# Fixed-wing survey drone with vertical take-off

## Who needs it, and why
Survey firms map quarries, forests and power lines far from any airstrip. Their multirotors cover too little ground per charge, and their aeroplanes need room to land.

## What it must do
- Take off and land vertically in a clearing, and fly the survey on its wing.
- Fly 3.3 hours per charge, vertical phases included.
- Survey at 20 m/s.
- Carry 1.2 kg of payload, camera included.

## What it must fit
- Two of the customers' battery packs: 22.8 V, 25 Ah, 195 × 76 × 63 mm, 2.36 kg each.
- Their mapping camera: body 62 × 66 × 42 mm, four M3 threads on a 48 mm square, lens 21 mm beyond the mounting face, looking down.

## Size and handling
- Span at most 2.8 m.
- No packed part longer than 1.3 m.
- Take-off mass at most 15 kg with payload.
- Rigged and packed by hand, without tools.

## Loads and surroundings
- 3.8 g in gusts and turns.
- 240 N on one foot in a hard landing.
- Outdoors, −20 to 45 °C, with a passing shower while parked.

## Business
- 150 aircraft a year.
- Made parts and assembly labour: at most €3,000 per aircraft, bought units excluded.
- The maker is a small plastics and metal workshop. It has no composite lay-up, and new tooling must pay for itself within a year.

**Design reasoning**

## What 1,140 Wh allows

Two packs hold 2 × 22.8 V × 25 Ah = 1,140 Wh. Flying 3.3 h therefore leaves about 340 W on average. I budget 11.6 kg with a 300 g camera. At a lift-to-drag ratio of 12 and 60% drive efficiency, 20 m/s takes 114 N / 12 × 20 / 0.6 = 190 W / 0.6 = 316 W, plus about 20 W for electronics.

Hover takes about 2,100 W, so it must last minutes only.

| Choice | Taken | Loses | Why |
|---|---|---|---|
| Lift | Four fixed rotors, wing, tail pusher | Multirotor | 1,140 / 2,100 = 0.54 h |
| Cruise thrust | Separate pusher | Tilting the front rotors | Their 147 mm pitch needs 8,160 rpm merely to keep up with 20 m/s; their limit is 8,000 |
| Packs | In series, 45.6 V | In parallel | Full power would draw 386 A instead of 193 A |
| Pusher propeller | 356 mm | The 432 mm lift size | Its axis is 205 mm up: the larger one would reach 11 mm below the floor |
| Wing joiner | 20 × 2 mm tube | 16 × 1.2 mm tube | 533 MPa at the root, above yield |

## Balance around two heavy packs

The packs weigh 4.72 kg and must offset the tail and its motor. One climbs into the nose at 5.5°; the other lies on a shelf behind and above it. The body grows to 146 × 163 mm around them.

The rotors stand at x 52 and 831 mm from the nose, midway at 441. I estimate the centre of mass at 458 mm with the light camera, so the rear pair carries (458 − 52) / 779 = 52%. The payload stands on four dampers at x 385, 73 mm further forward, so 0.9 kg more of it moves the balance by only 5 mm.

## A wing that slides off

Each wing slides onto a 20 mm and a 10 mm tube. At 3.8 g and 11.6 kg, a wing lifts with 115 N at 355 mm and 92 N at 895 mm from the middle. At the joint, 100 mm out, that makes 102 N·m. With a 1.2 mm wall, the main joiner's section modulus would be 314 mm³, which gives 326 MPa; at the 15 kg limit it is 421 MPa. Drawn 7075-T6 yields at about 455 MPa. Aircraft practice asks for a factor of 1.5, and 455 / 421 is only 1.08, so the joiner has a 2 mm wall: 421 × 314 / 464 = 285 MPa, a factor of 1.6.

Two over-centre latches, set to 150 N, hold each wing. Bolts would do the same but need a tool. A blind-mate plug connects as the wing goes home.

The boom passes under the wing spar with 0.5 mm between them. Its arms unscrew at M26 × 1 collars, which are keyed so that the rotors stay upright. With 60 N at the front rotor, the 22 × 1 mm boom tube sees about 65 MPa beside its pin hole.

## An open belly and three feet

The camera bay takes away the belly from x 335 to 620. Two keel plates bridge it and hang the body on the wing sleeves. A V-tail on a latched cone leaves the middle free for the pusher. A ventral fin is the third foot, and the propeller clears the ground by 27 mm, so landings must stay under 6° nose-up.

The legs are 5 mm 7075 strip. With 240 N at the foot, 143 mm beyond the outer screw, the bending stress is at most 34.2 N·m / 115 mm³ = 299 MPa.

## What each drive must give

Pieces as drawn add up to more than the budget: I estimate 12.8 kg with the camera, and 13.7 kg with the full payload. The drives are checked at 13.7 kg; the lift rotors have only 0.02 N·m of lasting torque to spare, less than the doubt in the assumed 0.7. Measure it on a thrust stand, and fit stronger motors if it falls short; the larger wing calls for a new check.

| Axis | Needed | Available |
|---|---|---|
| Lift rotor | 34.9 N on a rear rotor in hover: 344 W ideal / 0.7 / 628 rad/s = 0.78 N·m | 0.8 lasting, 1.6 peak; 60 N full thrust |
| Pusher | Cruise: at most 373 W / 495 rad/s = 0.75 N·m; full thrust: 2.0 N·m for 74 N at 11,600 rpm | 1.4 lasting, 2.1 peak; full thrust only in bursts, timed by measured heating |
| Ailerons, ruddervators | A ruddervator at 30 m/s: 551 Pa × 0.27 m × (0.048 m)² × 0.3 = 0.1 N·m; an aileron needs about the same | 0.6 lasting, 1.25 peak |

The rotors are direct drives on two 686 bearings each. The servos have 300:1 gears, and a 14 mm arm drives an 18 mm horn.

## Skins without lay-up

There are 14 large skins. Injection tools at €20,000 each would cost €280,000, or €1,870 per aircraft in the first year. That is most of the price aim, so the skins are vacuum-formed in simple tools. Forming asks for draft, even walls and routed openings; foam cores keep the thin wing skins from buckling.

| Pieces | Material | Process |
|---|---|---|
| Body, bay and wing skins | ASA | Vacuum-formed, routed where needed |
| Wing cores | Rigid foam | Routed from both sides |
| Covers, fairings, tail, ailerons, tips, pods, hatch frames | PA12 | Laser-sintered |
| Flat frames, keels, shelf, trays, inner ribs | Phenolic laminate | Laser-cut, bonded |
| Spars, joiners, booms, arms, rods | 7075-T6 tube | Sawn; some drilled or slotted |
| Legs, belly plate | 7075-T6 | Laser-cut; legs rolled |
| Collars, thumb screws, spar bushes | 6061-T6 | Turned |
| Motor and cooling plates, control horns | 6061-T6 | Laser-cut, some tapped |
| Latches | 6061-T6, 303 stainless | Laser-cut, milled, turned |
| Hinges | Aramid cloth | Laser-cut |
| Lenses | Clear resin | Printed |

Sintering needs no tools, and suits the sculpted pieces at this volume. An aileron is longer than our sintering chamber, so it is bonded from two halves.

Motors, controllers, propellers, servos, plugs, stop buttons, sensors and radios are bought.

## Leads that part with the joints

The packs' 6 AWG leads meet through a 175 A fuse under the shelf. A board below the wing feeds each wing and the pusher through 70 A fuses. Phase leads run inside the booms and end in three-pole plugs within the collars. Two hoses join the pitot probe to its sensor. Each stop button's two wires run under those of the tip light. Servo and lift-controller leads have loops, so that each unit comes out before it is unplugged.

## Building and reaching it

1. Bond keels, shelf, frames and trays into a chassis, and fit the avionics.
2. Lay it in the right shell and close with the left.
3. Bond on fairings and fin; screw on the legs.
4. Thread saddle, inner core and ribs on each spar, add the other cores, close the skins, fit the servos and lift controllers, then slide the wings on.
5. Build the arms and tail, and join them to the aircraft.
6. Fit the power board through the bay, then payload, packs and covers.

Packs come out under the front cover. The flight controller lies under the rear one, and the power board comes down through the bay.

## Check against the brief

| Target | Verdict |
|---|---|
| Vertical take-off | To be tested; 240 N of thrust against 134 N of weight |
| 3.3 h | Missed. Two minutes of hover take 70 Wh: 1,070 / 340 = 3.1 h on the mass budget, about 2.7 h at 13.7 kg, without reserve. A third pack would make 16.1 kg; may the flight be shorter, with a reserve? |
| Survey at 20 m/s | Missed as a safe speed at full payload: with 0.54 m² and a lift coefficient of 1.2, it stalls near 18 m/s. The wing needs more chord, sized for turns at 20 m/s, and longer booms to keep collars and rotors clear of it, at a cost in mass |
| Payload 1.2 kg | To be tested at 13.7 kg |
| Packs and camera | Met: both packs fit, 76 mm wide in frame openings of at least 78 mm; camera holes on a 48 mm square, lens 3 mm above its window |
| Span 2.8 m | Met: 2.50 m |
| Packed length 1.3 m | Met: a wing is 1.16 m with its plug, once the joiner tubes are drawn out |
| Mass 15 kg | To be weighed; estimate 13.7 kg before the wing grows |
| No tools | Met: latches free the wings and tail, collar nuts the arms. The tail panels stay on their cone, since unplugging their servos takes a screwdriver |
| 3.8 g | To be tested: the 2 mm joiners carry the present wing's lift, but the larger wing's lift, the bonds and the avionics tray need proof |
| 240 N on a foot | To be tested: the leg's 299 MPa is below the sheet's yield of about 460 MPa; its bonded bed needs proof |
| Weather | To be tested; pods and fin drain, but the tail motor is open to air, and the covers need gaskets. Pack capacity at −20 °C and motor heat at 45 °C have to be measured |
| 150 a year; tooling paid back | Not costed; no steel moulds |
| €3,000 | Not costed; formed skins, laser-cut frames and metal tubes serve it |

Some weak spots stay open. Doing without lay-up costs about 1.2 kg. Full power on all five motors would draw 193 A through the 175 A fuse, and a blown fuse drops the aircraft. The flight controller therefore caps the draw at 160 A by holding back the pusher, never the lift rotors, which take 132 A at full power. That leaves the main fuse 9%, and the 70 A wing fuses, at 66 A, 6%: check their curves at 45 °C, or go up a size. The clocking pins have 0.05 mm of play until glued. The pusher's leads pass its plate without a grommet and bear on the plastic firewall: a vibration test must show that they don't chafe. The gear bed's pocket floor thins below 1 mm at its ends, where glue must fill; the bed's load test must cover it. The pack plugs lie between the front rotors, so each wing tip has a stop button, 565 mm outside the rotors' discs. Like the radio command, it has the flight controller stop all five motors. The controller heeds it only while the range sensor reads less than 1 m, so that a chafed wire can't drop the aircraft from height. If the aircraft tips onto its back, the sensor sees the sky and the buttons are dead: the radio command must then stop the motors. The controller must also heed the buttons when its motion sensors show it overturned. If the controller hangs, only a pulled pack plug is left, under the front cover: a stop circuit independent of the controller must be added.

The model that follows lacks the larger wing, the longer booms, the separate stop circuit and the covers' gaskets. Five things hold up its release.

1. Size and draw the wing and booms, and check the joiners against them.
2. Draw the separate stop circuit; test it, the current cap and the stop buttons.
3. Settle the flight time.
4. Cost parts, assembly and forming tools at 150 a year.
5. Draw the gaskets, and close the other checks and tests above.

design.py (build123d, millimetres) builds the pieces and their assembly, and ends with product, the parts list, where each made piece names the folder of its shop programs. Its other words: bodies: what moves as one, the first standing still; joins: how the copies of a body hold; joints: a tree, each at 0 in the pose drawn; stops: copies that meet at the end of a range; loops: pins that close a linkage; cables: drawn only; order: each copy with the way it comes from, and how far; show: about six seconds of the product at work; along: threaded on before the wire is fixed; yearly: how many are made in a year; spec: the ratings, loads, sizes and flows of such a product; drives: what moves each axis; tools: tool points with their payload; balances: it walks, flies, swims or balances. Part 1 of 4:

FILE: design.py
"""Fixed-wing VTOL survey drone: four lift rotors, a V-tail and a tail pusher. x aft from the nose, y to the right wing, z up."""
import math
from bisect import bisect
from functools import cache

from build123d import *


# ---- Fuselage
HULL = [  # x, half width, top, bottom, fullness of the section
    (0, 0, 207, 207, 2), (10, 16, 224, 191, 2), (40, 33, 244, 178, 2.2), (100, 52, 268, 165, 2.4), (170, 64, 288, 157, 2.6),
    (240, 71, 302, 153, 2.8), (310, 73, 312, 152, 2.9), (400, 72, 315, 152, 2.9), (500, 68, 312, 153, 2.9), (600, 63, 304, 154, 2.9),
    (700, 57, 293, 157, 2.9), (840, 47, 275, 161, 2.8), (970, 39, 257, 167, 2.6), (1080, 32, 243, 173, 2.3), (1180, 28, 233, 177, 2)]
HULL_STATIONS = (0.1, 1, 3, 7, 13, 22, 35, 52, 75, 105, 140, 185, 240, 310, 400, 500, 600, 700, 800, 890, 970, 1040, 1095, 1135, 1160, 1173, 1180)
SHELL_SHEET, BAY_SHEET, SKIN_SHEET, SHELL, SKIN = 2, 1.8, 1, 1.2, 0.85  # sheets, and their walls as formed
BOND, BUTT = 0.1, 0.08  # bond line; half of the one between the rims of two formed skins
SEAM = 0.5  # gap round covers
LAP, LAP_THICK, LAP_RELIEF, LAP_BEAD = 24, 1, 0.24, 1  # strips bonded behind the shells' seam
TAIL_JOINT, TAIL_END, THRUST_Z = 965, 1172, 205
CORNER = 8.5  # corners of the hatch openings
FRONT_HATCH, FRONT_HATCH_LENGTH = Pos(96, 0, 242) * Rot(0, -15, 0), 217  # x runs along the sill from the end with the catches
REAR_HATCH, REAR_HATCH_LENGTH = Pos(839, 0, 263) * Rot(0, 8, 0) * Rot(0, 0, 180), 145
HATCHES = ((FRONT_HATCH, FRONT_HATCH_LENGTH, 312), (REAR_HATCH, REAR_HATCH_LENGTH, 686))  # with the x of each turn button
BAY_X, BAY_SILL, BAY_CORNER = (335, 620), 257, 18
BAY_SCREWS, BAY_SCREW_Z, BAY_GRIP = ((365, 66.5), (590, 57)), 247, 3  # x, and y of the lug's face
BAY_SIDE_X, BAY_SIDE_Z = (390, 457), 191  # small screws into the payload's frame
ANTENNAS, SMA = ((408, 317), (892, 270.5)), 6.35  # x, top of the seat; the jack's thread, 1/4-36
FIN = ((0, 920, 961, 0.2), (150, 858, 951, 0.17), (176, 842, 950, 0.26))  # z, lead, trail, thickness
FIN_PEG_X, FIN_ROD_Z = 900, (112, 208)  # a rod ties the fin to the avionics tray against side loads
PITOT_X, PITOT_Z, PITOT_HOSE_X, PITOT_LENGTH = 88, 153, 158, 74
NIPPLE, NIPPLE_PITCH, PITOT_HOLE = (1.6, 7), 3, 10  # the probe's two upright nipples: diameter, height
LEG_X, LEG_TOP, LEG_THICK, LEG_SWEEP, LEG_WIDTH = 255, 151, 5, 29, (32, 14)
LEG_RUN = ((33, 0), (70, 44), (6, 0), (300, 27.5), (3.5, 0))  # along the middle of the strip: (length, 0) or (radius, angle)
LEG_SCREWS_Y, LEG_HOLE, LEG_SPACER, BELLY_PLATE = (7, 21), 4.5, (8, 1.75, 6), (30, 53, 5)  # spacer: diameter, wall, length

# ---- Inside the fuselage
PLATE = 2  # frames, ribs and trays
NOSE_FRAME_X, CRADLE_X, GEAR_FRAME_X, FRONT_BULKHEAD_X, PACK_STOP_X, REAR_BULKHEAD_X, FIN_FRAME_X = 91, 237, 296, 328, 436, 631, 862
PACK, TRAY_SLOPE, TRAY_HALF, SHELF_TOP, SHELF_END = (195, 76, 63), 5.5, 32, 231, 470
PACKS = (Pos(NOSE_FRAME_X + 1, 0, 181.5) * Rot(0, TRAY_SLOPE, 0), Pos(240, 0, SHELF_TOP))  # one climbs into the nose, which balances the aircraft ahead of its neutral point
PACK_STEP, PACK_LEADS = (22, 10, 16), (8, 51, 58.5)  # the leads leave sideways in a step below the pack's top: length, y of its wall, depth; their x, and z of plus and minus
STRAP_X, STRAP_Z, STRAP_WIDTH, STRAP_NOTCH, STOP_NOTCH = 112, 15, 20, 26, 32  # the lower pack's strap from its front, the upper one's from its underside
PACK_PAD = ((348, 304), (360, 293), (380, 293), (380, 312.1), (348, 311.3))  # side view; the upper pack squeezes it
KEEL_Y, KEEL_BOTTOM, KEEL_TAB, TRAY_TAB, SHELF_TABS_X, STOP_TAB = 43, 220, (236, 260), 15, (360, 410), (235, 257)
BELLY_PLATE_Z, GEAR_BED_TOP = LEG_TOP + LEG_SPACER[2], 172
FUSE_X, FUSE, FUSE_SCREWS, FUSE_ENTRY = 455, (24, 58, 22), 68, 15
LEAD_WAY, GROMMET, HOSE_WAY, TIE_X, TIE_TOP = (-50, 208), (7, 11, 15), (-47, 178), (510, 578), 230  # ways: y, z; grommet: bore, groove, rim
KEEL_WAY_X, TIE_SLOT = (484, 532), (6, 4)  # in the keel plates: the wing leads' way, from and to; the rear tie's slot
PACK_SOCKET, SOCKET_SCREWS, PACK_PLUG, PACK_POLES = (47, 253), 39, (30, 14, 10, 20), 14  # y, z; plug: width, thickness, inside its socket, outside
KNEE_Y, KNEE_LAP, KNEE_PAD, KNEE_RIB, KNEE_RIBS_Z = 54.5, (40, 50), 2.5, 2, (230, 251, 272)  # the knees beside those sockets; lap: length, height
MAIN_WAYS = ((53, 248), (53, 231))  # y, z in the front bulkhead: to the board, to the fuse
BOARD, BOARD_X, BOARD_Z, BOARD_HOLES, LUG = (136, 78, 2), 548, 253, (128, 70), (10, 7)
TERMINAL, TERMINAL_HOLE, RING_LUG, BARRELS = (10, 4), 6.4, (1.5, 17), (7.5, 5.5)  # bush: diameter, height; lug: tongue, length; barrels for 6 and 10 AWG
CAMERA_X, CAMERA_HOLES, PAYLOAD_Z, DAMPERS, DAMPER_LENGTH, WINDOW_D, WINDOW_Z = 385, 48, 182, (76, 52), 10, 44, 158
AVIONICS_Z, BOX_X, BOX_SIZE, BOX_SCREWS = 205, 768, (104, 60, 42), (96, 52)
RANGER_X, GNSS_X, RADIO_Z, ADSB_X, BOX_FLOOR, PAD = 317, 668, 183, 848, 1.2, 3
CONTROLLER, GNSS, RADIO, ADSB, AIRSPEED = (78, 43, 28), (48, 34, 12), (30, 50, 13), (19, 34, 8), (34, 22, 12)
HOOK_X, HOOK_Y, HOOK_Z, HOOK_SLOT = 32, 33, 26, 4.4  # on the box's sides, for the leads that pass it
SIGNAL_PLUG, GRIP = (7, 4, 3, 4), 0.02  # width, thickness, inside its socket, outside; how tight a plug sits, a side
SUPPLY_PLUG, MOTOR_PLUG = (15, 7, 6, 9), (20, 7, 6, 9)
LIFT_CONTROLLER, PUSHER_CONTROLLER, SOCKET_BLOCK = (28, 48, 14), (70, 26, 15), (-20, -4, 24)  # the pusher controller's sockets: from, to, top
TERMINALS = {"battery+": (-57, -9, 180), "battery-": (-57, 9, 180), "right+": (-26, -24, -90), "right-": (-56, -24, -90), "left+": (-26, 24, 90), "left-": (-56, 24, 90),
             "pusher+": (-12, -24, 0), "pusher-": (-12, 8, 0)}  # on the power board, which hangs face down: x, y, heading of the lug
OUTLETS = {"right servos": (52, -25), "avionics": (52, -7), "payload": (52, 11), "left servos": (52, 29)}
PACK_VOLTS, SERVO_VOLTS = 45.6, 7.4

# ---- Wing, in its own frame: z = 0 is the chord plane
WING = Pos(350, 0, 284) * Rot(0, 2, 0) * Pos(-350, 0, 0)  # 2 degrees of incidence
THICK, CAMBER, EDGE = 0.125, 0.03, 0.85  # the section; the trailing edge is two skins thick
ROOT_Y, BOOM_Y, SEAM_Y, TIP_Y = 100, 403, 626, 1160  # the tip is a piece of its own
TIP = ((TIP_Y, 0), (1172, 3), (1186, 12), (1200, 27), (1214, 48), (1228, 76), (1240, 106), (1250, 134))  # y, rake of the leading edge
FAIRING = ((90, 352, 640, 0.126, 0.127), (80, 349, 641, 0.128, 0.134), (71, 343, 644, 0.129, 0.15), (63, 333, 651, 0.127, 0.18),
           (54, 322, 664, 0.121, 0.205), (41, 319, 675, 0.116, 0.215), (20, 322, 676, 0.106, 0.215))  # y, lead, trail, thickness above and below
FAIRING_EDGE = 32  # the blend ends in a land
SPAR, REAR_SPAR, PLUG = (455, 8.2), (560, 5.5), (490, 8)  # x, z
JOINER_D, JOINER_HALF, REAR_JOINER_D, REAR_JOINER_HALF = 20, 300, 10, 240
SLEEVE_D, REAR_SLEEVE_D, SLEEVE_WALL = 22, 12, 0.9
OUTER_SPAR_D, OUTER_SPAR_Y, INNER_SPAR_END, BUSH, STOP_BORE = 14, (525, 950), 613, 12, 5
WING_ROOM = 1.04  # how far ribs and cores lie under the outer surface
RIB_Y, RIB_ROOM, RIB_THICK = 250, 1, 0.1242  # the flat rib leaves a fuller bond line at the crest
CABLE_X = 496  # the cable way along the half-chord line
AILERON_Y, AILERON_CHORD, AILERON_SERVO_Y = 666, 0.8, 880
FLAP_WALL, AILERON_JOINT = 0.85, 913  # an aileron is longer than the sintering chamber, so it is bonded from two halves
SADDLE_HALF, SADDLE_LAP, SADDLE_NOTCH_X = 18, 4, 560
CORES = {"root": (126, RIB_Y - PLATE / 2), "inner": (RIB_Y + PLATE / 2, BOOM_Y - SADDLE_HALF - SADDLE_LAP),  # from, to
         "middle": (BOOM_Y + SADDLE_HALF + SADDLE_LAP, SEAM_Y - LAP / 2), "outer": (SEAM_Y + LAP / 2, TIP_Y - 8)}
CORE_POCKETS = {"root": ((474, 544, 110, 265, 13),), "inner": ((471, 557, 235, 395, 11.5),), "middle": ((476, 502, 410, 630, 11),),  # from below: x0, x1, y0, y1, roof
                "outer": ((482, 502, 620, 1170, 8.5), (459, 516, 775, 925, 10.5))}
CORE_SLOTS = {"root": ((374, 403, 134, 241), (409, 438, 134, 241)), "inner": ((381, 407, 259, 373), (413, 438, 259, 373)),  # right through, for lightness, and so narrow
              "middle": ((398, 438, 433, 606), (508, 536, 433, 606), (542, 568, 433, 606)),  # that the skin over them bears 0.4% of compression; 3.8 g brings 0.23%
              "outer": ((408, 442, 646, 790), (415, 442, 798, 945), (430, 450, 966, 1144), (456, 476, 966, 1144), (508, 540, 646, 767), (508, 527, 933, 1144))}
CORE_NOSE, CORE_CHORD, POCKET_CORNER = 2.4, 0.85, 6.5  # a bead of glue fills the leading edge ahead of a core
COOLER, COOLER_SIZE, COOLER_SCREWS, COOLER_THICK, CONTROLLER_PITCH = (514, 335), (76, 88), (66, 78), 1.5, 31
LENS = (450, 1200, 45, 29, 27)  # x, y, angle, half axes
LIGHT_BOARD, LIGHT_PADS = (20, 14, 1), ((8, 2), (8, -2))
SWITCH, SWITCH_SEAT = (10, 7, 14), (16, 5)  # stop switch in the tip: barrel, its depth, flange; seat: diameter, height
LATCH_X, TAIL_LATCH_Z, LATCH_DEPTH = (398, 524), 215, 7

# ---- Booms
BOOM_D, BOOM_X, HUB_X = 22, (367, 625), (52, 831)
REACHES = (BOOM_X[0] - HUB_X[0], HUB_X[1] - BOOM_X[1])
BOOM_Z = 266  # so that the boom passes whole under the round spar
BOOM_PORT, BOOM_PORTS_X = (18, 6), [COOLER[0] + side * CONTROLLER_PITCH / 2 for side in (-1, 1)]  # slots for the phase leads
CLOCK_PIN, CLOCK_HOLE, SOCKET_PIN_Z, PLUG_PIN_Z, POD_PIN_X = (2, 4), 2.05, -10, 50, 48  # cross pins keep the rotor's axis upright
CLOCK_SEATS = (8.9, 6.9, 8.9)  # from the boom's axis to the inner ends of those three pins
COLLAR_THREAD, COLLAR_BORE, COLLAR_KEY_Z, ARM_START, POD_SOCKET = 26, 16, 16.5, 34, 38
KEY_SLOT, KEY_HOLE = 3.1, 2.98
# Turned outlines as (diameter, z)
SOCKET = ((18.9, -22), (19.9, -21.5), (19.9, 0), (28, 0), (28, 5), (24.4, 5), (24.4, 8), (COLLAR_THREAD, 8), (COLLAR_THREAD, 19.3), (24.6, 20))
SOCKET_BORE = ((21, 20), (20, 19.5), (20, 3), (COLLAR_BORE, 3))
ARM_PLUG = ((18.95, 4), (19.95, 4.5), (19.95, 20), (24.5, 20), (24.5, 23), (BOOM_D, 23), (BOOM_D, ARM_START), (19.9, ARM_START), (19.9, 54.5), (18.9, 55))
COLLAR_RING, RING_GROOVE = (20, 1.5), (25, 27)  # the nut's neck squeezes this O-ring by a fifth, whose drag keeps the nut from shaking loose
NUT = ((29, 8), (30, 8.5), (30, 26), (25.5, 29), (25.5, 44.5), (24.5, 45))
NUT_BORE = ((22.4, 45), (22.4, 23.6), (23, 23), (26.4, 23), (26.4, 19), (COLLAR_THREAD, 19), (COLLAR_THREAD, 8))
POD = ((-13, 25, 30), (-10.5, 29.5, 40), (-6, 32.5, 47), (1.5, 34, 50), (9.5, 34, 46), (17.5, 32.5, 36))  # z from the boom's axis, radius, nose
POD_DRAIN, POD_DRAIN_X = 5, POD_SOCKET - 1  # under the arm's open end: rain leaves the bowl and the arm by it
MOTOR_SEAT, MOTOR_HEIGHT, MOTOR_CIRCLE, HUB_SCREWS = -8.5, 33, 25, 12
CONING = 0.7  # the blades pass 7 over the arm and 11 over the collar
LIFT_BLADE = ((6, 14), (22, 21), (42, 36), (68, 43), (105, 39), (150, 30), (190, 21), (209, 15), (216, 7))  # radius, chord
PUSHER_BLADE = ((5, 16), (25, 20), (50, 27), (75, 31), (105, 29), (140, 23), (168, 16), (178, 9))

# ---- Tail, in its own frame: y runs out along the right panel
TAIL = Pos(0, 0, 209) * Rot(40, 0, 0)
PANEL = ((10, 962), (60, 972.5), (110, 983), (160, 993.5), (210, 1004), (252, 1013), (288, 1021), (320, 1031), (346, 1046), (366, 1064), (382, 1086), (394, 1112), (401, 1135), (405, 1156))  # y, lead
TAIL_THICK, TAIL_EDGE, RUDDER_X, RUDDER_Y, TAIL_SERVO_Y = 0.1, 0.5, 1116, (66, 337), 178
TAIL_ROOT = Pos(970, 52, 0) * Rot(0, 0, -5.5)  # the joint face follows the cone
TAIL_RODS, TAIL_ROD_D, TAIL_ROD_START, TAIL_WIRE_X = ((1015, 110), (1086, 260)), 8, 12, 1045  # x, outer end
TAIL_WEBS = ((1021, 118, 204), (1054, 56, 336), (1086, 266, 352))  # x, from, to; powder leaves round their ends
TAIL_RIBS = ((158, 1026, 1076), (206, 1028, 1076))  # y, from, to
TAIL_PLUG_Z, PUSHER_SEAT_X, PUSHER_CIRCLE, FIREWALL_SCREWS, PUSHER_LENGTH = 240, 1137, 30, (40, 15), 64
PHASE_SLOT = (-6.2, 6.2, 10.5, 15.5)  # in the firewall and the pusher's plate
AIR_INLETS, LOCK_Y, LOCK_HOLE, LOCK_BOSS = (-26, 0, 26), 21, 4.3, 8  # angles under the motor; the lock screw's way into the front rod
LOCK_LENGTH, LOCK_KNOB, LOCK_TIP, LOCK_INSERT = 90, 9.2, 6.58, 45  # from the rod's near side: the tip presses on its far wall
DRIVE_PINS, PROP_HUB, PROP_WASHER, DISC_SPRING, PROP_NUT = (2.5, 14), 12, (24, 2), (18, 0.8, 1), 7  # pins: diameter, circle; spring: diameter, thickness, fitted height
SPINNER, SPINNER_RECESS, SPINNER_HOLE, TOMMY = ((18, 0), (18, 15), (15, 26), (10, 36), (4, 43)), (12.5, 6.5), (20, 25.5), (3, 30)
TAIL_COOLER, TAIL_COOLER_SIZE, TAIL_COOLER_SCREWS = Pos(1078, 0, 176.5) * Rot(0, -3, 0), (96, 34), 86

# ---- Latch, linkage and cover fittings
# A latch draws its joint shut over centre: the draw screw's line lies 0.7 under the lever's pivot. The screw is set at assembly to pull 150 N, which takes up all play.
LATCH_PIVOT, TRUNNION, TOGGLE, TRUNNION_D, LATCH_LIFT = (-7, 5.7), (-17.5, 5), (9, 5), 5, 70  # x, z
DRAW_SCREW, DRAW_SLOT, TOGGLE_HOLE, TOGGLE_FLAT = (2.5, 30), (3, 3.5), 2.6, (5, 2)  # slot: width, floor; the flat under the screw's head: width, height over the axis
LEVER, LEVER_BAR, LATCH_WIDTH, LATCH_FOOT = (-30, -4, 19, 8), 4.5, 9.6, 1.2  # lever: tail, nose, width, thickness
LATCH_X_RANGE, LATCH_SILL, LATCH_TOP, CHEEK = (-34, 23), (3, 2), 8.5, 7  # base and keeper bear on the sill: half length, height
KEEPER_MOUTH, KEEPER_KERB, KEEPER_SLOT, KEEPER_END = (7.8, 15.6), 1.2, (5, 1), 22  # from the hook's lip to the kerb; slot: width, floor
LATCH_SCREWS, KEEPER_SCREWS, LATCH_HOLE = ((-22.7, 0), (-12.5, 0)), ((19.2, -5.5), (19.2, 5.5)), 2.4
PIN_TIGHT, PIN_FREE, LATCH_PIN = 1.98, 2.05, (2, 8)  # reamed holes for the pivot pins
ROD_LENGTH, ARM, HORN, SERVO_DEPTH, BALL_OFFSET, LINK_THREAD = 60, 14, 18, 6.5, 4, (16, 8)
SERVO_LUGS, COVER_SCREWS, SERVO_WINDOW = ((-25, -12), (11, -12)), ((-7, -43), (-7, 15.5)), (-29, 15, -47, 19.5)
HINGE_HALF, HINGE_DEPTH, HORN_TAB = 9, 1.25, (7, 20, -4)
AILERON_SWING, RUDDER_SWING, AILERON_SLOPE, RUDDER_SLOPE = 20, 25, 9.7, 4.5  # throw; slope of the skin at the hinge
PLUG_BODY, THUMB_SHANK, BUTTON_THICK = (38, 12, 14), 10, 2
BUTTON_BUSH, BUTTON_BORE = ((4.1, 0), (4.5, 0.2), (4.5, 2.8), (8, 2.8), (8, 3.6)), 3.1  # its flange squeezes the rubber washer by 0.2
THUMB = ((3, -THUMB_SHANK), (4, 0.5 - THUMB_SHANK), (4, -1.5), (3, -1.5), (3, 0), (12, 0), (12, 9.5), (11, 10))  # the knurl stands 7 out of the skin
THUMB_RING, THUMB_HOLE = (3, 1.2), 5  # the O-ring on its neck drags in the hole, and locks it
CATCH, CATCH_BEND, K_FACTOR = (-11, 18, 7, 11, 1), (5, 5, 1.5), 0.43  # tail, nose, strap, head, thickness; x, angle, radius
PILOT = 1.7  # for the 2.2 tapping screws
M3_HEAD, M4_HEAD, M5_HEAD = (5.7, 1.65, 2.6), (7.6, 2.2, 3.4), (9.5, 2.75, 4.2)  # ISO 7380

ADD, CUT, KEEP = Mode.ADD, Mode.SUBTRACT, Mode.INTERSECT
UP, DOWN, FORE, AFT, RIGHT, LEFT = (0, 0, 1), (0, 0, -1), (-1, 0, 0), (1, 0, 0), (0, 1, 0), (0, -1, 0)
HERE, ALONG_X, ALONG_Y, OVER = Location(), Rot(0, 90, 0), Rot(-90, 0, 0), Rot(180, 0, 0)


# ======== Features

def block(x0, x1, y0, y1, z0, z1, mode=ADD, at=HERE, r=0):
    """A block between these faces, its upright edges rounded by r."""
    solid = Solid.make_box(x1 - x0, y1 - y0, z1 - z0, Plane((x0, y0, z0)))
    add(at * (solid.fillet(r, solid.edges().filter_by(Axis.Z)) if r else solid), mode=mode)


def rod(d, z0, z1, mode=ADD, at=HERE, spots=((0, 0),)):
    """A boss or a hole along z at each spot."""
    add([at * Solid.make_cylinder(d / 2, z1 - z0, Plane((x, y, z0))) for x, y in spots], mode=mode)


def turned(*profile, mode=ADD, at=HERE):
    """A profile of (diameter, z) revolved about z."""
    add(at * Solid.revolve(Face(Wire.make_polygon([(d / 2, 0, z) for d, z in profile])), 360, Axis.Z), mode=mode)


def prism(side_view, y0, y1, mode=ADD, at=HERE):
    """An outline of (x, z) extruded along y."""
    add(at * Solid.extrude(Face(Wire.make_polygon([(x, y0, z) for x, z in side_view])), (0, y1 - y0, 0)), mode=mode)


def spanwise(x, z):
    return Pos(x, 0, z) * ALONG_Y


def grid(dx, dy, x=0, y=0):
    return [(x + i * dx / 2, y + j * dy / 2) for i in (-1, 1) for j in (-1, 1)]


def circle(d, count=4, start=0):
    return [(d / 2 * math.cos(a), d / 2 * math.sin(a)) for a in (math.radians(start + 360 * k / count) for k in range(count))]


def handed(right):
    with BuildPart() as left:
        add(right)
        mirror(about=Plane.XZ, mode=Mode.REPLACE)
    return left.part


def fair(rows, t):
    """The row at t, on curves through the given rows that never overshoot them."""
    k = min(max(bisect([r[0] for r in rows], t) - 1, 0), len(rows) - 2)
    rate = lambda i: [(v - u) / (rows[i + 1][0] - rows[i][0]) for u, v in zip(rows[i], rows[i + 1])]
    slope = lambda i: [2 * p * q / (p + q) if p * q > 0 else 0 for p, q in zip(rate(max(i - 1, 0)), rate(min(i, len(rows) - 2)))]
    h = rows[k + 1][0] - rows[k][0]
    s = (t - rows[k][0]) / h
    return [(1 + 2 * s) * (1 - s) ** 2 * a + s * (1 - s) ** 2 * h * p + s * s * (3 - 2 * s) * b + s * s * (s - 1) * h * q
            for a, b, p, q in zip(rows[k], rows[k + 1], slope(k), slope(k + 1))][1:]


# ======== Outer shapes

def hull_section(x, inset, relief):
    """The fuselage's outline at x, moved in by inset. It leans 1.5 degrees from the middle plane, for draft."""
    rows = [(math.sqrt(r[0]), *r[1:]) for r in HULL]
    half, top, bottom, n = fair(rows, math.sqrt(x))
    rates = [(q - p) / 0.01 for p, q in zip((half, top, bottom), fair(rows, math.sqrt(x + 0.01)))]
    shift = inset * rates[0] / math.hypot(1, rates[0])
    half, top, bottom = (v + rate * shift - way * inset * math.hypot(1, rate) for v, rate, way in zip((half, top, bottom), rates, (1, 1, -1)))
    points = []
    for k in range(24):
        c, s = math.cos(math.radians(15 * k - 120)), math.sin(math.radians(15 * k - 120))
        r, eased = (abs(c) ** n + abs(s) ** n) ** (-1 / n), relief * (c * c - s * s) ** 2
        points.append(Vector(x + shift, (half - eased) * r * c, (top + bottom) / 2 + ((top - bottom) / 2 - eased - 0.026 * half * r * abs(c)) * r * s))
    return Wire([Edge.make_spline(points, periodic=True, parameters=list(range(25)))])


@cache
def hull(inset=0.0, relief=0.0):
    return Solid.make_loft([hull_section(x, inset, relief) for x in HULL_STATIONS])


def lining(depth=0.0, relief=0.35):
    """The room for what is bonded inside the shells: it bears on the four shoulders and stands clear of the seams."""
    return hull(SHELL + 1.5 * BOND + depth, relief)


def lead(y):
    return 347 + 0.061 * y


def trail(y):
    return 645 - 0.062 * y


def ordinate(u, chord, side, thick=THICK, camber=CAMBER, edge=EDGE):
    """Height of a four-digit NACA section at the share u of its chord; side is 1 above and -1 below."""
    half = 5 * thick * (0.2969 * math.sqrt(u) - 0.126 * u - 0.3516 * u ** 2 + 0.2843 * u ** 3 - 0.1036 * u ** 4)
    mean = camber * ((0.8 * u - u * u) / 0.16 if u < 0.4 else (0.2 + 0.8 * u - u * u) / 0.36)
    return chord * (mean + side * half) + side * edge * u


def aerofoil(y, x0, x1, inset=0.0, thick=(THICK, THICK), camber=CAMBER, edge=EDGE):
    """A section across y from x0 to x1, moved in by inset."""
    def point(u, side):
        z, ahead = (ordinate(v, x1 - x0, side, thick[side < 0], camber, edge) for v in (u, u + 1e-9))
        slope = (ahead - z) / (1e-9 * (x1 - x0))
        step = side * inset / math.hypot(1, slope)
        return Vector(x0 + u * (x1 - x0) + slope * step, y, z - step)

    end = 1
    while inset > 0 and point(end, 1).Z - point(end, -1).Z < (0.1 if inset == SKIN else 0.9):
        end -= 0.0005
    shares = [end * (1 - math.cos(math.pi * k / 20)) / (1 - math.cos(math.pi * 14 / 20)) for k in range(15)]
    points = [point(u, 1) for u in shares[::-1]] + [point(u, -1) for u in shares[1:]]
    return Wire([Edge.make_spline(points, parameters=list(range(29))), Edge.make_line(points[-1], points[0])])


@cache
def wing(inset=0.0, y0=ROOT_Y - 10, y1=TIP_Y + 10):
    return Solid.make_loft([aerofoil(y, lead(y), trail(y), inset) for y in (y0, y1)], ruled=True)


def on_wing(x, y, side):
    chord = trail(y) - lead(y)
    return Vector(x, y, ordinate((x - lead(y)) / chord, chord, side))


@cache
def tip(inset=0.0):
    rows = [(y + 1.5 * (y == TIP_Y), rake + min(rake, 1.5)) for y, rake in TIP[:-2]] if inset else TIP
    return Solid.make_loft([aerofoil(y, lead(y) + rake, trail(y), inset) for y, rake in rows])


@cache
def fairing(inset=0.0):
    rows = ((ROOT_Y - 2 * inset, lead(ROOT_Y), trail(ROOT_Y), THICK, THICK), *FAIRING)
    return Solid.make_loft([aerofoil(y, x0 + inset, x1 - inset, inset, (above, below)) for y, x0, x1, above, below in rows])


def tail_trail(y):
    return 1159 + 0.026 * y


@cache
def panel(inset=0.0):
    rows = [(y, x + inset * (y > 300)) for y, x in (PANEL[:-3] if inset else PANEL)]
    return Solid.make_loft([aerofoil(y, x, tail_trail(y), inset, (TAIL_THICK,) * 2, 0, TAIL_EDGE) for y, x in rows])


def on_tail(x, y, side):
    x0 = fair(PANEL, y)[0]
    return Vector(x, y, ordinate((x - x0) / (tail_trail(y) - x0), tail_trail(y) - x0, side, TAIL_THICK, 0, TAIL_EDGE))


def fin(inset=0.0):
    return Rot(90, 0, 0) * Solid.make_loft([aerofoil(max(z, 5 * inset), x0, x1, inset, (t, t), 0, 0.6) for z, x0, x1, t in FIN], ruled=True)


def oval(x, half_width, half_height, z=0.0):
    points = [Vector(x, half_width * math.sin(k * math.pi / 6), z - half_height * math.cos(k * math.pi / 6)) for k in range(12)]
    return Wire([Edge.make_spline(points, periodic=True, parameters=list(range(13)))])


def pod_body():
    """A bowl with a nose toward +x, and the neck that blends it into the arm."""
    def outline(z, r, nose):
        points = [Vector(x * r + (nose - r) * max(x, 0) ** 3, y * r, z) for x, y in circle(2, 16, 90)]
        return Wire([Edge.make_spline(points, periodic=True, parameters=list(range(17)))])

    neck = [oval(-16, 27, 14, 1.8), oval(-30, 21, 14, 1.3), oval(-44, 14.5, 13.2, 0.5), oval(-60, 12.2, 12.2)]
    return [Solid.make_loft([outline(*row) for row in POD]), Solid.make_loft(neck)]


def nacelle(inset=0.0):
    """The boom's fairing under the wing, about the boom's axis."""
    rows = ((BOOM_X[0], 13.5, 13.5), (395, 15.5, 14), (440, 17, 14.5), (500, 17, 14.5), (555, 17, 14.3), (595, 15.5, 14), (BOOM_X[1], 13.5, 13.5))
    return Solid.make_loft([oval(x, width - inset, height - inset) for x, width, height in rows])


def blades(rows, pitch, hand, steepest):
    """Two blades along x that pull toward +z; hand 1 turns anticlockwise seen from there."""
    sections = []
    for r, chord in rows:
        angle = min(math.degrees(math.atan(pitch / (2 * math.pi * r))), steepest * min(r / rows[3][0], 1))
        thick = max(0.08, 1.4 / r)
        foil = aerofoil(r, -0.35 * chord, 0.65 * chord, 0, (thick, thick), 0.04, 0.25)
        sections.append(Rot(0, 0, -90) * Rot(0, angle, 0) * foil)
    blade = Solid.make_loft(sections)
    blade = blade if hand > 0 else blade.mirror(Plane.XZ)
    return [blade, Rot(0, 0, 180) * blade]


def leg_stations():
    """For each run of the leg, its stations: length along the strip, y, z and slope."""
    runs, (s, y, z, a) = [], (0, 0.5, LEG_TOP - LEG_THICK / 2, 0)
    for size, angle in LEG_RUN:
        turns = [a + math.radians(angle) * k / 6 for k in range(7)]
        runs.append([(s + size * (b - a), y + size * (math.sin(b) - math.sin(a)), z + size * (math.cos(b) - math.cos(a)), b) for b in turns] if angle
                    else [(s, y, z, a), (s + size, y + size * math.cos(a), z - size * math.sin(a), a)])
        s, y, z, a = runs[-1][-1]
    return runs


def leg_edges(s):
    """Front and rear edge at s along the strip: it tapers and sweeps forward from the end of its flat."""
    share = max(s - LEG_RUN[0][0], 0) / (leg_stations()[-1][-1][0] - LEG_RUN[0][0])
    width = LEG_WIDTH[0] + (LEG_WIDTH[1] - LEG_WIDTH[0]) * share
    return -LEG_SWEEP * share - width / 2, -LEG_SWEEP * share + width / 2


# ======== Places

def standing(point, normal, forward):
    """A place at point with z along normal, and x as near to forward as it can lie."""
    normal, forward = Vector(normal).normalized(), Vector(forward)
    return Location(Plane(point, forward - normal * forward.dot(normal), normal))


def spot(place, x=0, y=0, z=0):
    return (place * Pos(x, y, z)).position


def way(place, x=0, y=0, z=1):
    return spot(place, x, y, z) - place.position


def across(v):
    return Vector(v.X, -v.Y, v.Z)


def pair(*places):
    """The places on the right, then the same on the left."""
    return [*places, *(standing(across(p.position), across(way(p)), across(way(p, 1, 0, 0))) for p in places)]


def each(places, *offsets):
    return [place * offset for place in places for offset in offsets]


def level(spots, z, turn=HERE):
    return [Pos(x, y, z) * turn for x, y in spots]


def station(x):
    return Location(Plane.YZ.offset(x))


def ports(facing, *points):
    return [standing(point, facing, RIGHT) for point in points]


def on_hull(start, toward, forward):
    point, normal = hull().find_intersection_points(Axis(start, toward))[0]
    return standing(point, normal, forward)


def tangent(on, x, y, side, forward):
    """A place on the skin of a wing or tail panel, with z upward."""
    return standing(on(x, y, side), (on(x + 9, y, side) - on(x - 9, y, side)).cross(on(x, y + 9, side) - on(x, y - 9, side)), forward)


def hinge_line(inner, outer):
    """y runs along the hinge, just under the upper skin; x points aft."""
    along = (outer - inner).normalized()
    aft = along.cross(Vector(0, 0, 1))
    return standing(inner - Vector(0, 0, HINGE_DEPTH), aft.cross(along), aft)


def under(on, hinge, x, y):
    """Height of the lower skin at (x, y) of a hinge line."""
    point = spot(hinge, x, y)
    return on(point.X, point.Y, -1).Z - point.Z


def servo_place(on, hinge, y):
    """On the servo's axis in the plane of its arm; the cover lies in the lower skin."""
    front, rear = (under(on, hinge, x - ROD_LENGTH, y - 14) for x in (-22, 8))
    return hinge * Pos(-ROD_LENGTH, y, front + (rear - front) * 22 / 30 + SERVO_DEPTH) * Rot(0, -math.degrees(math.atan((rear - front) / 30)), 0)


def catch_place(hatch):
    screw = spot(hatch, -5, 0, -4)
    return on_hull((screw.X, 200, screw.Z), (0, -1, 0), way(hatch, 1, 0, 1) + Vector(0, -0.7, 0))


AILERON = hinge_line(*(on_wing(lead(y) + AILERON_CHORD * (trail(y) - lead(y)), y, 1) for y in (AILERON_Y, TIP_Y)))
RUDDER = hinge_line(*(on_tail(RUDDER_X, y, 1) for y in RUDDER_Y))
AILERON_HORN_Y, RUDDER_HORN_Y = AILERON_SERVO_Y - AILERON_Y, TAIL_SERVO_Y - RUDDER_Y[0]
AILERON_SERVO, RUDDER_SERVO = servo_place(on_wing, AILERON, AILERON_HORN_Y), servo_place(on_tail, RUDDER, RUDDER_HORN_Y)
WING_LATCHES = [tangent(on_wing, x, ROOT_Y, 1, (0, 1, 0)) * Pos(0, 0, -LATCH_DEPTH) for x in LATCH_X]
TAIL_LATCH = on_hull((TAIL_JOINT, 200, TAIL_LATCH_Z), (0, -1, 0), (-1, 0, 0)) * Pos(0, 0, -LATCH_DEPTH)
WING_COOLER = tangent(on_wing, *COOLER, -1, (1, 0, 0))
BOOM = Pos(0, BOOM_Y, BOOM_Z)
BOOM_PINS = [(BOOM_X[0] - SOCKET_PIN_Z, 0), (BOOM_X[1] + SOCKET_PIN_Z, 0)]
ROOT_PLUG = Pos(PLUG[0], ROOT_Y, PLUG[1]) * ALONG_Y
TAIL_PLUG = standing((TAIL_JOINT, 0, TAIL_PLUG_Z), (1, 0, 0), (0, 1, 0))
TAIL_LOCK = Pos(TAIL_RODS[0][0] - TAIL_ROD_D / 2, LOCK_Y, 0) * Rot(0, -90, 0)  # where the lock screw enters the front rod
PUSHER = standing((PUSHER_SEAT_X, 0, THRUST_Z), (1, 0, 0), (0, 1, 0))
BUTTONS = [on_hull((x, 0, 400), (0, 0, -1), way(hatch, -1, 0, 0)) * Pos(0, 0, 0.1) for hatch, _, x in HATCHES]
CATCHES = pair(*(catch_place(hatch) * Pos(0, 0, 0.02) for hatch, _, _ in HATCHES))
BAY_LUGS = pair(*(Pos(x, y, BAY_SCREW_Z) * ALONG_Y for x, y in BAY_SCREWS))
BAY_SIDE_SCREWS = pair(*(on_hull((x, 200, BAY_SIDE_Z), LEFT, AFT) for x in BAY_SIDE_X))
LEG_SCREWS = [(LEG_X, side * y) for side in (1, -1) for y in LEG_SCREWS_Y]
LIGHT = Pos(466, 1184, 1.6)
STOP_SWITCH = Pos(512, 1184, 12.8)  # under its flange, just clear of the upper skin
SLEEVE_AT, REAR_SLEEVE_AT, PLUG_AT = ((p.X, p.Z) for p in (spot(WING, x, 0, z) for x, z in (SPAR, REAR_SPAR, PLUG)))  # in the fuselage's frame
PORTS = {"Flight controller": ports(FORE, *((-CONTROLLER[0] / 2, y, z) for z in (19, 11) for y in (15, 5, -5, -15))) + ports(AFT, (CONTROLLER[0] / 2, -5, 19), (CONTROLLER[0] / 2, 5, 11)),
         "Satellite receiver": ports(AFT, (GNSS[0] / 2, 5, 6)) + ports(UP, (-14, -11, GNSS[2])), "Data radio": ports(AFT, (RADIO[0] / 2, -5, 6.5)),
         "Traffic receiver": ports(UP, (3, 5, ADSB[2])), "Range sensor": ports(UP, (-3, 0, 22)),
         "Airspeed sensor": ports(UP, (3, 2, AIRSPEED[2])), "Mapping camera": ports(AFT, (31, 15, 12), (31, -20, 12)),
         "Joint plug": level(circle(26, 2), PLUG_BODY[2] + 2 * BOND),
         "Lift controller": [standing((0, -LIFT_CONTROLLER[1] / 2, 10.5), LEFT, AFT)], "Pusher controller": ports(FORE, (SOCKET_BLOCK[0], 8, 19.5)),
         "Servo case": [standing((-16, 0, -38), DOWN, AFT)]}  # the signal sockets of the bought units
POWER_PORTS = {"Lift controller": [standing((0, side * LIFT_CONTROLLER[1] / 2, 4.5), (0, side, 0), AFT) for side in (-1, 1)],
               "Pusher controller": ports(FORE, (SOCKET_BLOCK[0], -4, 19.5)) + ports(AFT, (SOCKET_BLOCK[1], 0, 19.5))}  # supply, motor
SIDE = Rot(90, 0, 0)  # a block's y becomes height, and its z runs toward the left


# ======== Seats that several pieces share

def latch_pad(at, mode):
    block(LATCH_X_RANGE[0] - 2, LATCH_X_RANGE[1] + 2, -12, 12, -7, 15, mode, at)


def latch_pocket(at):
    (x0, x1), (sill, top), half = LATCH_X_RANGE, LATCH_SILL, LEVER[2] / 2 + 0.6
    with BuildPart(mode=Mode.PRIVATE) as pocket:
        block(x0, x1, -half, half, 0, 20, r=3)
        block(-sill, sill, -half, half, 0, top, CUT)
    add(at * pocket.part, mode=CUT)
    rod(PILOT, -6, 1, CUT, at, LATCH_SCREWS + KEEPER_SCREWS)


def plug_housing(at, mode, wall=1.6):
    length, width, depth = PLUG_BODY
    block(-length / 2 - wall, length / 2 + wall, -width / 2 - wall, width / 2 + wall, -depth - wall, depth + wall, mode, at, 2)


def plug_pocket(at):
    length, width, depth = PLUG_BODY
    block(-length / 2 - BOND, length / 2 + BOND, -width / 2 - BOND, width / 2 + BOND, -depth, depth + 2 * BOND, CUT, at, 1)
    block(-17, 17, -4.5, 4.5, -depth - 4, depth + 4, CUT, at, 2)


def servo_bosses(at, mode):
    x0, x1, y0, y1 = SERVO_WINDOW
    block(x0 - 3, x1 + 5, y0 - 4, y1 + 4, -12, -4, mode, at, 4)
    block(-24, 10, -40, -1, -5, 1, mode, at)
    block(-29.8, 16, -18, -6, -5, 6.5, mode, at)
    rod(5.6, -5, 2, mode, at, COVER_SCREWS)


def servo_pocket(at):
    x0, x1, y0, y1 = SERVO_WINDOW
    block(x0 - 0.3, x1 + 0.3, y0 - 0.3, y1 + 0.3, -14, 1.2 - SERVO_DEPTH, CUT, at, 3.3)
    block(-22.3, 8.3, -38.3, -2.7, -14, 5.3, CUT, at)
    block(-28.3, 14.3, -16.3, -7.7, -14, 1, CUT, at)
    block(-12, 12, -4, 11, -14, 4.2, CUT, at)
    block(-22.3, -11, y0, -38, -14, 5.3, CUT, at)  # for the plug
    rod(PILOT, -7, 6.6, CUT, at, SERVO_LUGS + COVER_SCREWS)


def hatch_opening(hatch, length, inset, mode, beyond=0):
    block(inset, length - inset + beyond, inset, 120, -100, 100, mode, hatch * SIDE, CORNER - max(inset, 0))


def bay_opening(inset, mode):
    block(BAY_X[0] + inset, BAY_X[1] - inset, 100, BAY_SILL - inset, -100, 100, mode, SIDE, BAY_CORNER - inset)


def window(x0, x1, y0, y1, r=0):
    """An opening in the sketch of a flat piece."""
    face = Pos((x0 + x1) / 2, (y0 + y1) / 2) * Face.make_rect(abs(x1 - x0), abs(y1 - y0))
    add(face.fillet_2d(r, face.vertices()) if r else face, mode=CUT)


def holes(d, spots):
    with Locations(*spots):
        Circle(d / 2, mode=CUT)


def tube(d, wall, length):
    with BuildPart() as piece:
        with BuildSketch():
            Circle(d / 2)
            Circle(d / 2 - wall, mode=CUT)
        extrude(amount=length)
    return piece.part


# ======== Fuselage

def shell_openings():
    """What the router takes out of a shell, seen from the side: the large openings, then the small ones."""
    with BuildPart() as large:
        for hatch, length, _ in HATCHES:
            hatch_opening(hatch, length, 0, ADD)
        bay_opening(0, ADD)
    with BuildPart() as small:
        half = (SLEEVE_D + 1) / 2  # a square on its corner leaves no feather edge in the shoulder
        block(-half, half, -half, half, -100, 100, ADD, spanwise(*SLEEVE_AT) * Rot(0, 0, 45), 3.5)
        rod(REAR_SLEEVE_D + 1, -100, 100, ADD, spanwise(*REAR_SLEEVE_AT))
        block(-17, 17, -7, 7, -100, 100, ADD, spanwise(*PLUG_AT), 4)
        block(TAIL_JOINT - KEEPER_END - 1.5, TAIL_JOINT + 10, TAIL_LATCH_Z - 10.5, TAIL_LATCH_Z + 10.5, -100, 100, ADD, SIDE, 3.5)
    return large.part, small.part


def shell_holes():
    """The drilled holes of the right shell: place on the skin and diameter."""
    upright = lambda x, y, side: standing(on_hull((x, y, 230 + 200 * side), (0, 0, -side), (1, 0, 0)).position, (0, 0, side), (1, 0, 0))
    return [*((place, 8.5) for place in BUTTONS), *((place, 2.5) for place in CATCHES[:2]), *((upright(x, 0, 1), 10.5) for x, _ in ANTENNAS),
            *((upright(LEG_X, y, -1), 8.5) for y in LEG_SCREWS_Y), (upright(PITOT_HOSE_X, 0, -1), PITOT_HOLE), (upright(RANGER_X, 0, -1), 14), (upright(FIN_PEG_X, 0, -1), 12.5)]


@cache
def shell_blank():
    """Half the fuselage as formed; the halves are bonded along the middle plane"""
    with BuildPart() as blank:
        add(hull())
        add(hull(SHELL), mode=CUT)
        block(-5, TAIL_JOINT - BOND, BUTT, 100, 100, 400, KEEP)
    return blank.part


@cache
def make_right_shell():
    with BuildPart() as shell:
        add(shell_blank())
        add(shell_openings(), mode=CUT)
        add([place * Solid.make_cylinder(d / 2, 9, Plane((0, 0, -5))) for place, d in shell_holes()], mode=CUT)
    return shell.part


def make_left_shell():
    return handed(make_right_shell())


def cover(hatch, length, _):
    with BuildPart() as lid:
        add(hull())
        hatch_opening(hatch, length, SEAM, KEEP)
        add(hull(SHELL), mode=CUT)
    return lid.part


def make_front_cover():
    return cover(*HATCHES[0])


def make_rear_cover():
    return cover(*HATCHES[1])


def hatch_frame(k, laps=(), knees=()):
    """A band inside the opening: the cover's ledge, with bosses for the turn button and the two catches"""
    hatch, length, _ = HATCHES[k]
    with BuildPart() as band:
        hatch_opening(hatch, length, -12, ADD, 4)
        for lap in laps:
            add(lap)
    with BuildPart() as room:
        add(lining(1.3))
        for catch in CATCHES[k::2]:
            rod(5.6, -9, 2, CUT, catch)
        for knee in knees:
            add(knee, mode=CUT)
    with BuildPart() as frame:
        add(lining())
        add(band.part, mode=KEEP)
        add(room.part, mode=CUT)
        hatch_opening(hatch, length, 2.5, CUT)
        rod(8, -6.5, 0, ADD, BUTTONS[k])
        rod(4, -7, 1, CUT, BUTTONS[k])
        for catch in CATCHES[k::2]:
            rod(PILOT, -10, 1, CUT, catch)
    return frame.part


def make_front_hatch_frame():
    """A ribbed knee behind each of the cradle's ears passes the push and pull of the pack's plug to a lap on the shell"""
    x0 = CRADLE_X + PLATE / 2 + BOND
    x1, x2 = x0 + KNEE_PAD, x0 + KNEE_LAP[0]
    with BuildPart() as laps:
        block(x0, x2, -90, 90, KNEE_RIBS_Z[0], KNEE_RIBS_Z[0] + KNEE_LAP[1])
    with BuildPart() as knees:
        block(x0, x1, KNEE_Y, 90, KNEE_RIBS_Z[0], KNEE_RIBS_Z[-1] + KNEE_RIB)
        for z in KNEE_RIBS_Z:
            wall = on_hull((x2, 200, z), LEFT, AFT).position.Y
            with BuildSketch(Plane.XY.offset(z)):
                Polygon((x1, KNEE_Y), (x2, wall), (x1, wall), align=None)
            extrude(amount=KNEE_RIB)
        mirror(about=Plane.XZ)
    return hatch_frame(0, laps.solids(), knees.solids())


def make_rear_hatch_frame():
    return hatch_frame(1)


def make_turn_button():
    with BuildPart() as button:
        with BuildSketch():
            with Locations((7, 0)):
                RectangleRounded(40, 14, 4)
            holes(4.7, [(0, 0)])
            window(9, 21, -3, 3, 2)
        extrude(amount=BUTTON_THICK)
    return button.part


def make_button_bush():
    with BuildPart() as bush:
        turned((BUTTON_BORE, 0), *BUTTON_BUSH, (BUTTON_BORE, BUTTON_BUSH[-1][1]))
    return bush.part


def catch_blank():
    tail, nose, strap, head, _ = CATCH
    with BuildSketch() as blank:
        with Locations(((tail + nose) / 2 - 1, 0)):
            RectangleRounded(nose - tail - 2, strap, 2.5)
        with Locations((nose - 5, 0)):
            RectangleRounded(10, head, 1.5)
        holes(2.4, [(0, 0)])
    return blank.sketch


def make_cover_catch():
    """Its head is bent down onto the cover's corner."""
    (x, angle, radius), thick = CATCH_BEND, CATCH[4]
    bent, allowance = Pos(x, 0, -radius) * Rot(0, angle, 0), math.radians(angle) * (radius + K_FACTOR * thick)
    with BuildPart() as head:
        extrude(catch_blank(), thick)
        block(x + allowance, 30, -10, 10, -1, 2, KEEP)
    with BuildPart() as catch:
        extrude(catch_blank(), thick)
        block(-20, x, -10, 10, -1, 2, KEEP)
        revolve(catch.faces().sort_by(Axis.X)[-1], Axis((x, 0, -radius), (0, 1, 0)), angle)
        add(bent * Pos(-x - allowance, 0, radius) * head.part)
    return catch.part


def bay_recesses():
    """For the thumb screws' heads, and a finger grip behind the front one."""
    with BuildPart() as recesses:
        for lug in BAY_LUGS[:2]:
            rod(13, BAY_GRIP, 12, ADD, lug)
        block(9, 25, -2.5, 2.5, BAY_GRIP, 12, ADD, BAY_LUGS[0], 2.3)
    return recesses.part


@cache
def bay_blank():
    with BuildPart() as blank:
        add(shell_blank())
        block(BAY_X[0] + SEAM, BAY_X[1] - SEAM, 0, 100, 100, BAY_SILL - SEAM, KEEP)
    return blank.part


def bay_corners():
    """What the router takes off a bay shell's two upper corners."""
    (x0, x1), r = BAY_X, BAY_CORNER
    with BuildPart() as corners:
        for start, end in ((x0 - 6, x0 + r + 3), (x1 - r - 3, x1 + 6)):
            block(start, end, BAY_SILL - r - 3, BAY_SILL + 6, -100, 100, ADD, SIDE)
        bay_opening(SEAM, CUT)
    return corners.part


@cache
def make_right_bay_shell():
    with BuildPart() as bay:
        add(shell_blank())
        bay_opening(SEAM, KEEP)
        add(bay_recesses(), mode=CUT)
        rod(WINDOW_D, 140, 170, CUT, spots=[(CAMERA_X, 0)])
        for place in BAY_SIDE_SCREWS[:2]:
            rod(2.5, -4, 1, CUT, place)
    return bay.part

def make_left_bay_shell():
    return handed(make_right_bay_shell())


@cache
def make_right_bay_sill():
    """Stiffens the bay's edge and takes the thumb screws"""
    with BuildPart() as room:
        add(lining(1.2))
        for lug in BAY_LUGS[:2]:
            rod(17, 0, 12, CUT, lug)
        block(0, 27, -4.2, 4.2, 1.5, 12, CUT, BAY_LUGS[0])
    with BuildPart() as sill:
        add(lining(relief=0.05))
        block(BAY_X[0] + BAY_CORNER, BAY_X[1] - BAY_CORNER, 40, 100, BAY_SCREW_Z - 10, BAY_SILL - SEAM - 1, KEEP)
        add([room.part, bay_recesses()], mode=CUT)
        for lug in BAY_LUGS[:2]:
            rod(THUMB_HOLE, -1, 9, CUT, lug)
    return sill.part


def make_left_bay_sill():
    return handed(make_right_bay_sill())


def make_window_frame():
    """Laps the bay's belly seam, seats the camera's window and carries the payload on two ribs and four posts"""
    top = PAYLOAD_Z - DAMPER_LENGTH
    with BuildPart() as room:
        add(lining(1.2))
        rod(WINDOW_D + 8, 140, WINDOW_Z + 1.5, CUT, spots=[(CAMERA_X, 0)])
        rod(10, 140, top, CUT, spots=grid(*DAMPERS, CAMERA_X))
        for x in (CAMERA_X - DAMPERS[0] / 2, CAMERA_X + DAMPERS[0] / 2):
            block(x - 0.8, x + 0.8, -80, 80, 140, top + 1, CUT)
        for place in BAY_SIDE_SCREWS:
            rod(5.6, -7, 2, CUT, place)
    with BuildPart() as frame:
        block(BAY_X[0] + 5, BAY_X[1] - 5, -14, 14, 140, 170, r=6)
        rod(WINDOW_D + 24, 140, 170, spots=[(CAMERA_X, 0)])
        for x in (CAMERA_X - DAMPERS[0] / 2, CAMERA_X + DAMPERS[0] / 2):
            block(x - 6, x + 6, -80, 80, 140, top)
        block(x + 2, x + 14, -80, 80, 140, BAY_SIDE_Z)
        block(BAY_SIDE_X[0] - 6, BAY_SIDE_X[1] + 6, -80, 80, BAY_SIDE_Z - 6, BAY_SIDE_Z + 6)
        rod(4, top - 8, top, CUT, spots=grid(*DAMPERS, CAMERA_X))
        add(lining(), mode=KEEP)
        add(room.part, mode=CUT)
        for place in BAY_SIDE_SCREWS:
            rod(PILOT, -8, 1, CUT, place)
        turned((0, 140), (WINDOW_D, 140), (WINDOW_D, WINDOW_Z - BOND), (WINDOW_D + 4.4, WINDOW_Z - BOND), (WINDOW_D + 4.4, 170), (0, 170), mode=CUT, at=Pos(CAMERA_X, 0))
    return frame.part


@cache
def make_right_bay_rail():
    """Ties the bay's sill to the keel plate and carries the lugs for the thumb screws"""
    with BuildPart() as room:
        add(lining(1.3))
        block(300, 700, 0, 100, BAY_SILL + 1.8, 300, KEEP)
    with BuildPart() as rail:
        add(lining(relief=0.1))
        block(BAY_X[0] - 4, BAY_X[1] + 8, KEEL_Y + PLATE / 2 + BOND, 100, BAY_SILL + 0.4, 272, KEEP)
        add(room.part, mode=CUT)
        for (x, y), lug in zip(BAY_SCREWS, BAY_LUGS):
            block(x - 6, x + 6, y - 8, y, BAY_SCREW_Z - 5.5, BAY_SILL + 1)
            rod(5, -9, 1, CUT, lug)
        block(PLUG_AT[0] - 6, PLUG_AT[0] + 32, 51, 60, BAY_SILL, BAY_SILL + 3, CUT, r=3)  # for the wing's leads
    return rail.part


def make_left_bay_rail():
    return handed(make_right_bay_rail())


def frame_outline(x, *fit):
    """The smaller face of a frame at x, as a sketch of (y, z)."""
    cuts = [lining(*fit).intersect(Face.make_rect(800, 800, Plane.YZ.offset(x + dx))).faces()[0] for dx in (-PLATE / 2, PLATE / 2)]
    points = min(cuts, key=lambda face: face.area).outer_wire().positions([k / 60 for k in range(60)])
    return Face(Wire([Edge.make_spline(sorted((Vector(p.Y, p.Z) for p in points), key=lambda p: math.atan2(p.Y - THRUST_Z, p.X)), periodic=True)]))


@cache
def lap_room():
    """A bead along the middle of each lap keeps its bond line full enough for the scatter of the formed wall."""
    with BuildPart() as room:
        block(NOSE_FRAME_X, TAIL_JOINT, -LAP_BEAD / 2, LAP_BEAD / 2, 100, 400)
        add(lining(relief=0.03), mode=KEEP)
        add(lining(relief=LAP_RELIEF))
    return room.part


def seam_lap(*spans):
    """A strip behind the shells' seam, over spans of (x0, x1, z0, z1)."""
    with BuildPart() as lap:
        for x0, x1, z0, z1 in spans:
            block(x0, x1, -LAP / 2, LAP / 2, z0, z1)
        add(lap_room(), mode=KEEP)
        add(lining(LAP_THICK, LAP_RELIEF), mode=CUT)
    return lap.part


def make_nose_lap():
    with BuildPart() as lap:
        add(seam_lap((-5, 76, 100, 300)))
    return lap.part


def make_front_belly_lap():
    with BuildPart() as lap:
        add(seam_lap((NOSE_FRAME_X + 1, CRADLE_X - PLATE, 100, THRUST_Z)))
        rod(PITOT_HOLE, 150, 170, CUT, spots=[(PITOT_HOSE_X, 0)])
    return lap.part


def make_rear_belly_lap():
    with BuildPart() as lap:
        add(seam_lap((REAR_BULKHEAD_X + PLATE, FIN_FRAME_X - PLATE, 100, THRUST_Z)))
    return lap.part


def make_nose_frame():
    """The lower pack's front stop; it carries the nose of the tray."""
    with BuildPart() as frame:
        add(lining())
        block(NOSE_FRAME_X - 3, NOSE_FRAME_X, -90, 90, 100, 222, KEEP)
        block(-24, 24, 192, 210, -5, 5, CUT, station(NOSE_FRAME_X), 8.5)
        block(-9, 3, -TRAY_TAB - BOND, TRAY_TAB + BOND, -PLATE - BOND, BOND, CUT, PACKS[0])
    return frame.part


def tray_heights(x):
    """Floor and roof of the room that the sloping tray takes in a frame at x."""
    front, slope = PACKS[0].position, math.tan(math.radians(TRAY_SLOPE))
    return [front.Z - (x + side * PLATE / 2 - front.X) * slope - side * BOND / 2 - PLATE * (side > 0) for side in (1, -1)]


def make_battery_cradle():
    """Its ears hold the packs' sockets in the open hatch, ahead of the upper pack."""
    (floor, roof), (y, z), (width, thick, _, _) = tray_heights(CRADLE_X), PACK_SOCKET, PACK_PLUG
    with BuildPart() as frame:
        with BuildSketch():
            add(frame_outline(CRADLE_X))
            window(-90, 90, z + SOCKET_SCREWS / 2 + 5, 400)
            window(-PACK[1] / 2 - 1, PACK[1] / 2 + 1, roof - 0.6, 400, 4)
            window(-TRAY_HALF - BOND, TRAY_HALF + BOND, floor, 200)
            for side in (1, -1):
                for out, above in ((11, 11), (7, 20)):  # clear of the hatch frame
                    window(side * (y + out), side * 90, z + above, 400, 3)
                window(0, side * (y + thick / 2 + BOND), z - width / 2 - BOND, z + width / 2 + BOND, 1)
                holes(3.4, [(side * y, z + end * SOCKET_SCREWS / 2) for end in (1, -1)])
            holes(7, [HOSE_WAY])
        extrude(amount=PLATE / 2, both=True)
    return frame.part


def make_gear_frame():
    """Takes the legs' load from the gear bed, stops the lower pack and carries the shelf."""
    with BuildPart() as frame:
        with BuildSketch():
            add(frame_outline(GEAR_FRAME_X))
            window(-90, 90, SHELF_TOP - PLATE - BOND, 400)
            for side in (1, -1):
                window(side * (TRAY_HALF + 4), side * 90, SHELF_TOP - 10, 400, 4)  # for the main leads
            window(-TRAY_TAB - BOND, TRAY_TAB + BOND, *tray_heights(GEAR_FRAME_X))
            window(-30, 30, 182, 216, 12)
            holes(GROMMET[1], [LEAD_WAY])
        extrude(amount=PLATE / 2, both=True)
    return frame.part


def keel_slots():
    for side in (1, -1):
        window(side * KEEL_Y - PLATE / 2 - BOND, side * KEEL_Y + PLATE / 2 + BOND, KEEL_TAB[0] - BOND, KEEL_TAB[1] + BOND)


def tray_slot():
    window(-TRAY_TAB - BOND, TRAY_TAB + BOND, AVIONICS_Z - PLATE - BOND, AVIONICS_Z + BOND)


def make_front_bulkhead():
    with BuildPart() as frame:
        with BuildSketch():
            add(frame_outline(FRONT_BULKHEAD_X))
            window(-PACK[1] / 2 - 1.5, PACK[1] / 2 + 1.5, SHELF_TOP - PLATE - BOND, SHELF_TOP + PACK[2] + 7, 5)
            window(-34, 34, 182, 216, 12)
            keel_slots()
            holes(GROMMET[1], [LEAD_WAY, *((side * y, z) for side in (1, -1) for y, z in MAIN_WAYS)])
        extrude(amount=PLATE / 2, both=True)
    return frame.part


def make_rear_bulkhead():
    with BuildPart() as frame:
        with BuildSketch():
            add(frame_outline(REAR_BULKHEAD_X))
            keel_slots()
            tray_slot()
            window(-36, 36, 212, 288, 14)
            holes(16, [(-37, RADIO_Z), (37, RADIO_Z)])
            holes(GROMMET[1], [LEAD_WAY])
        extrude(amount=PLATE / 2, both=True)
    return frame.part


def make_fin_frame():
    with BuildPart() as frame:
        with BuildSketch():
            add(frame_outline(FIN_FRAME_X, -BOND / 2, 0.25))
            tray_slot()
            window(-32, 32, 211, 260, 18)
            window(-26, 26, 176, 197, 10)
        extrude(amount=PLATE / 2, both=True)
    return frame.part


def make_keel_plate():
    """Two of them hang the fuselage on the wing sleeves and bridge the bay."""
    x0, x1, (z0, z1) = FRONT_BULKHEAD_X + PLATE / 2 + BOND, REAR_BULKHEAD_X - PLATE / 2 - BOND, KEEL_TAB
    with BuildPart() as keel:
        with BuildSketch():
            Polygon((x0, KEEL_BOTTOM), (x1, KEEL_BOTTOM), (x1, z0), (x1 + PLATE, z0), (x1 + PLATE, z1), (x1, z1), (x1, 284), (560, 293), (500, 300), (462, 302.5), (400, 302.5),
                    (x0, 298), (x0, z1), (x0 - PLATE, z1), (x0 - PLATE, z0), (x0, z0), align=None)
            holes(SLEEVE_D + 2 * BOND, [SLEEVE_AT])
            holes(REAR_SLEEVE_D + 2 * BOND, [REAR_SLEEVE_AT])
            window(PLUG_AT[0] - 17, PLUG_AT[0] + 25, 274, 294, 5)
            window(342, 410, 240, 286, 10)
            window(442, 470, 238, 260, 6)
            window(*KEEL_WAY_X, TIE_TOP, 251, 6)
            window(TIE_X[1] - TIE_SLOT[0] / 2, TIE_X[1] + TIE_SLOT[0] / 2, TIE_TOP, TIE_TOP + TIE_SLOT[1], 1.5)
            for x in SHELF_TABS_X:
                window(x - 10 - BOND, x + 10 + BOND, SHELF_TOP - PLATE - BOND, SHELF_TOP + BOND)
            window(PACK_STOP_X - PLATE / 2 - BOND, PACK_STOP_X + PLATE / 2 + BOND, STOP_TAB[0] - BOND, STOP_TAB[1] + BOND)
            for x in (BOARD_X - BOARD_HOLES[0] / 2, BOARD_X + BOARD_HOLES[0] / 2):
                window(x - LUG[0] / 2 - BOND, x + LUG[0] / 2 + BOND, BOARD_Z + BOARD[2] - BOND, BOARD_Z + BOARD[2] + LUG[1] + BOND)
        extrude(amount=PLATE / 2, both=True)
    return keel.part
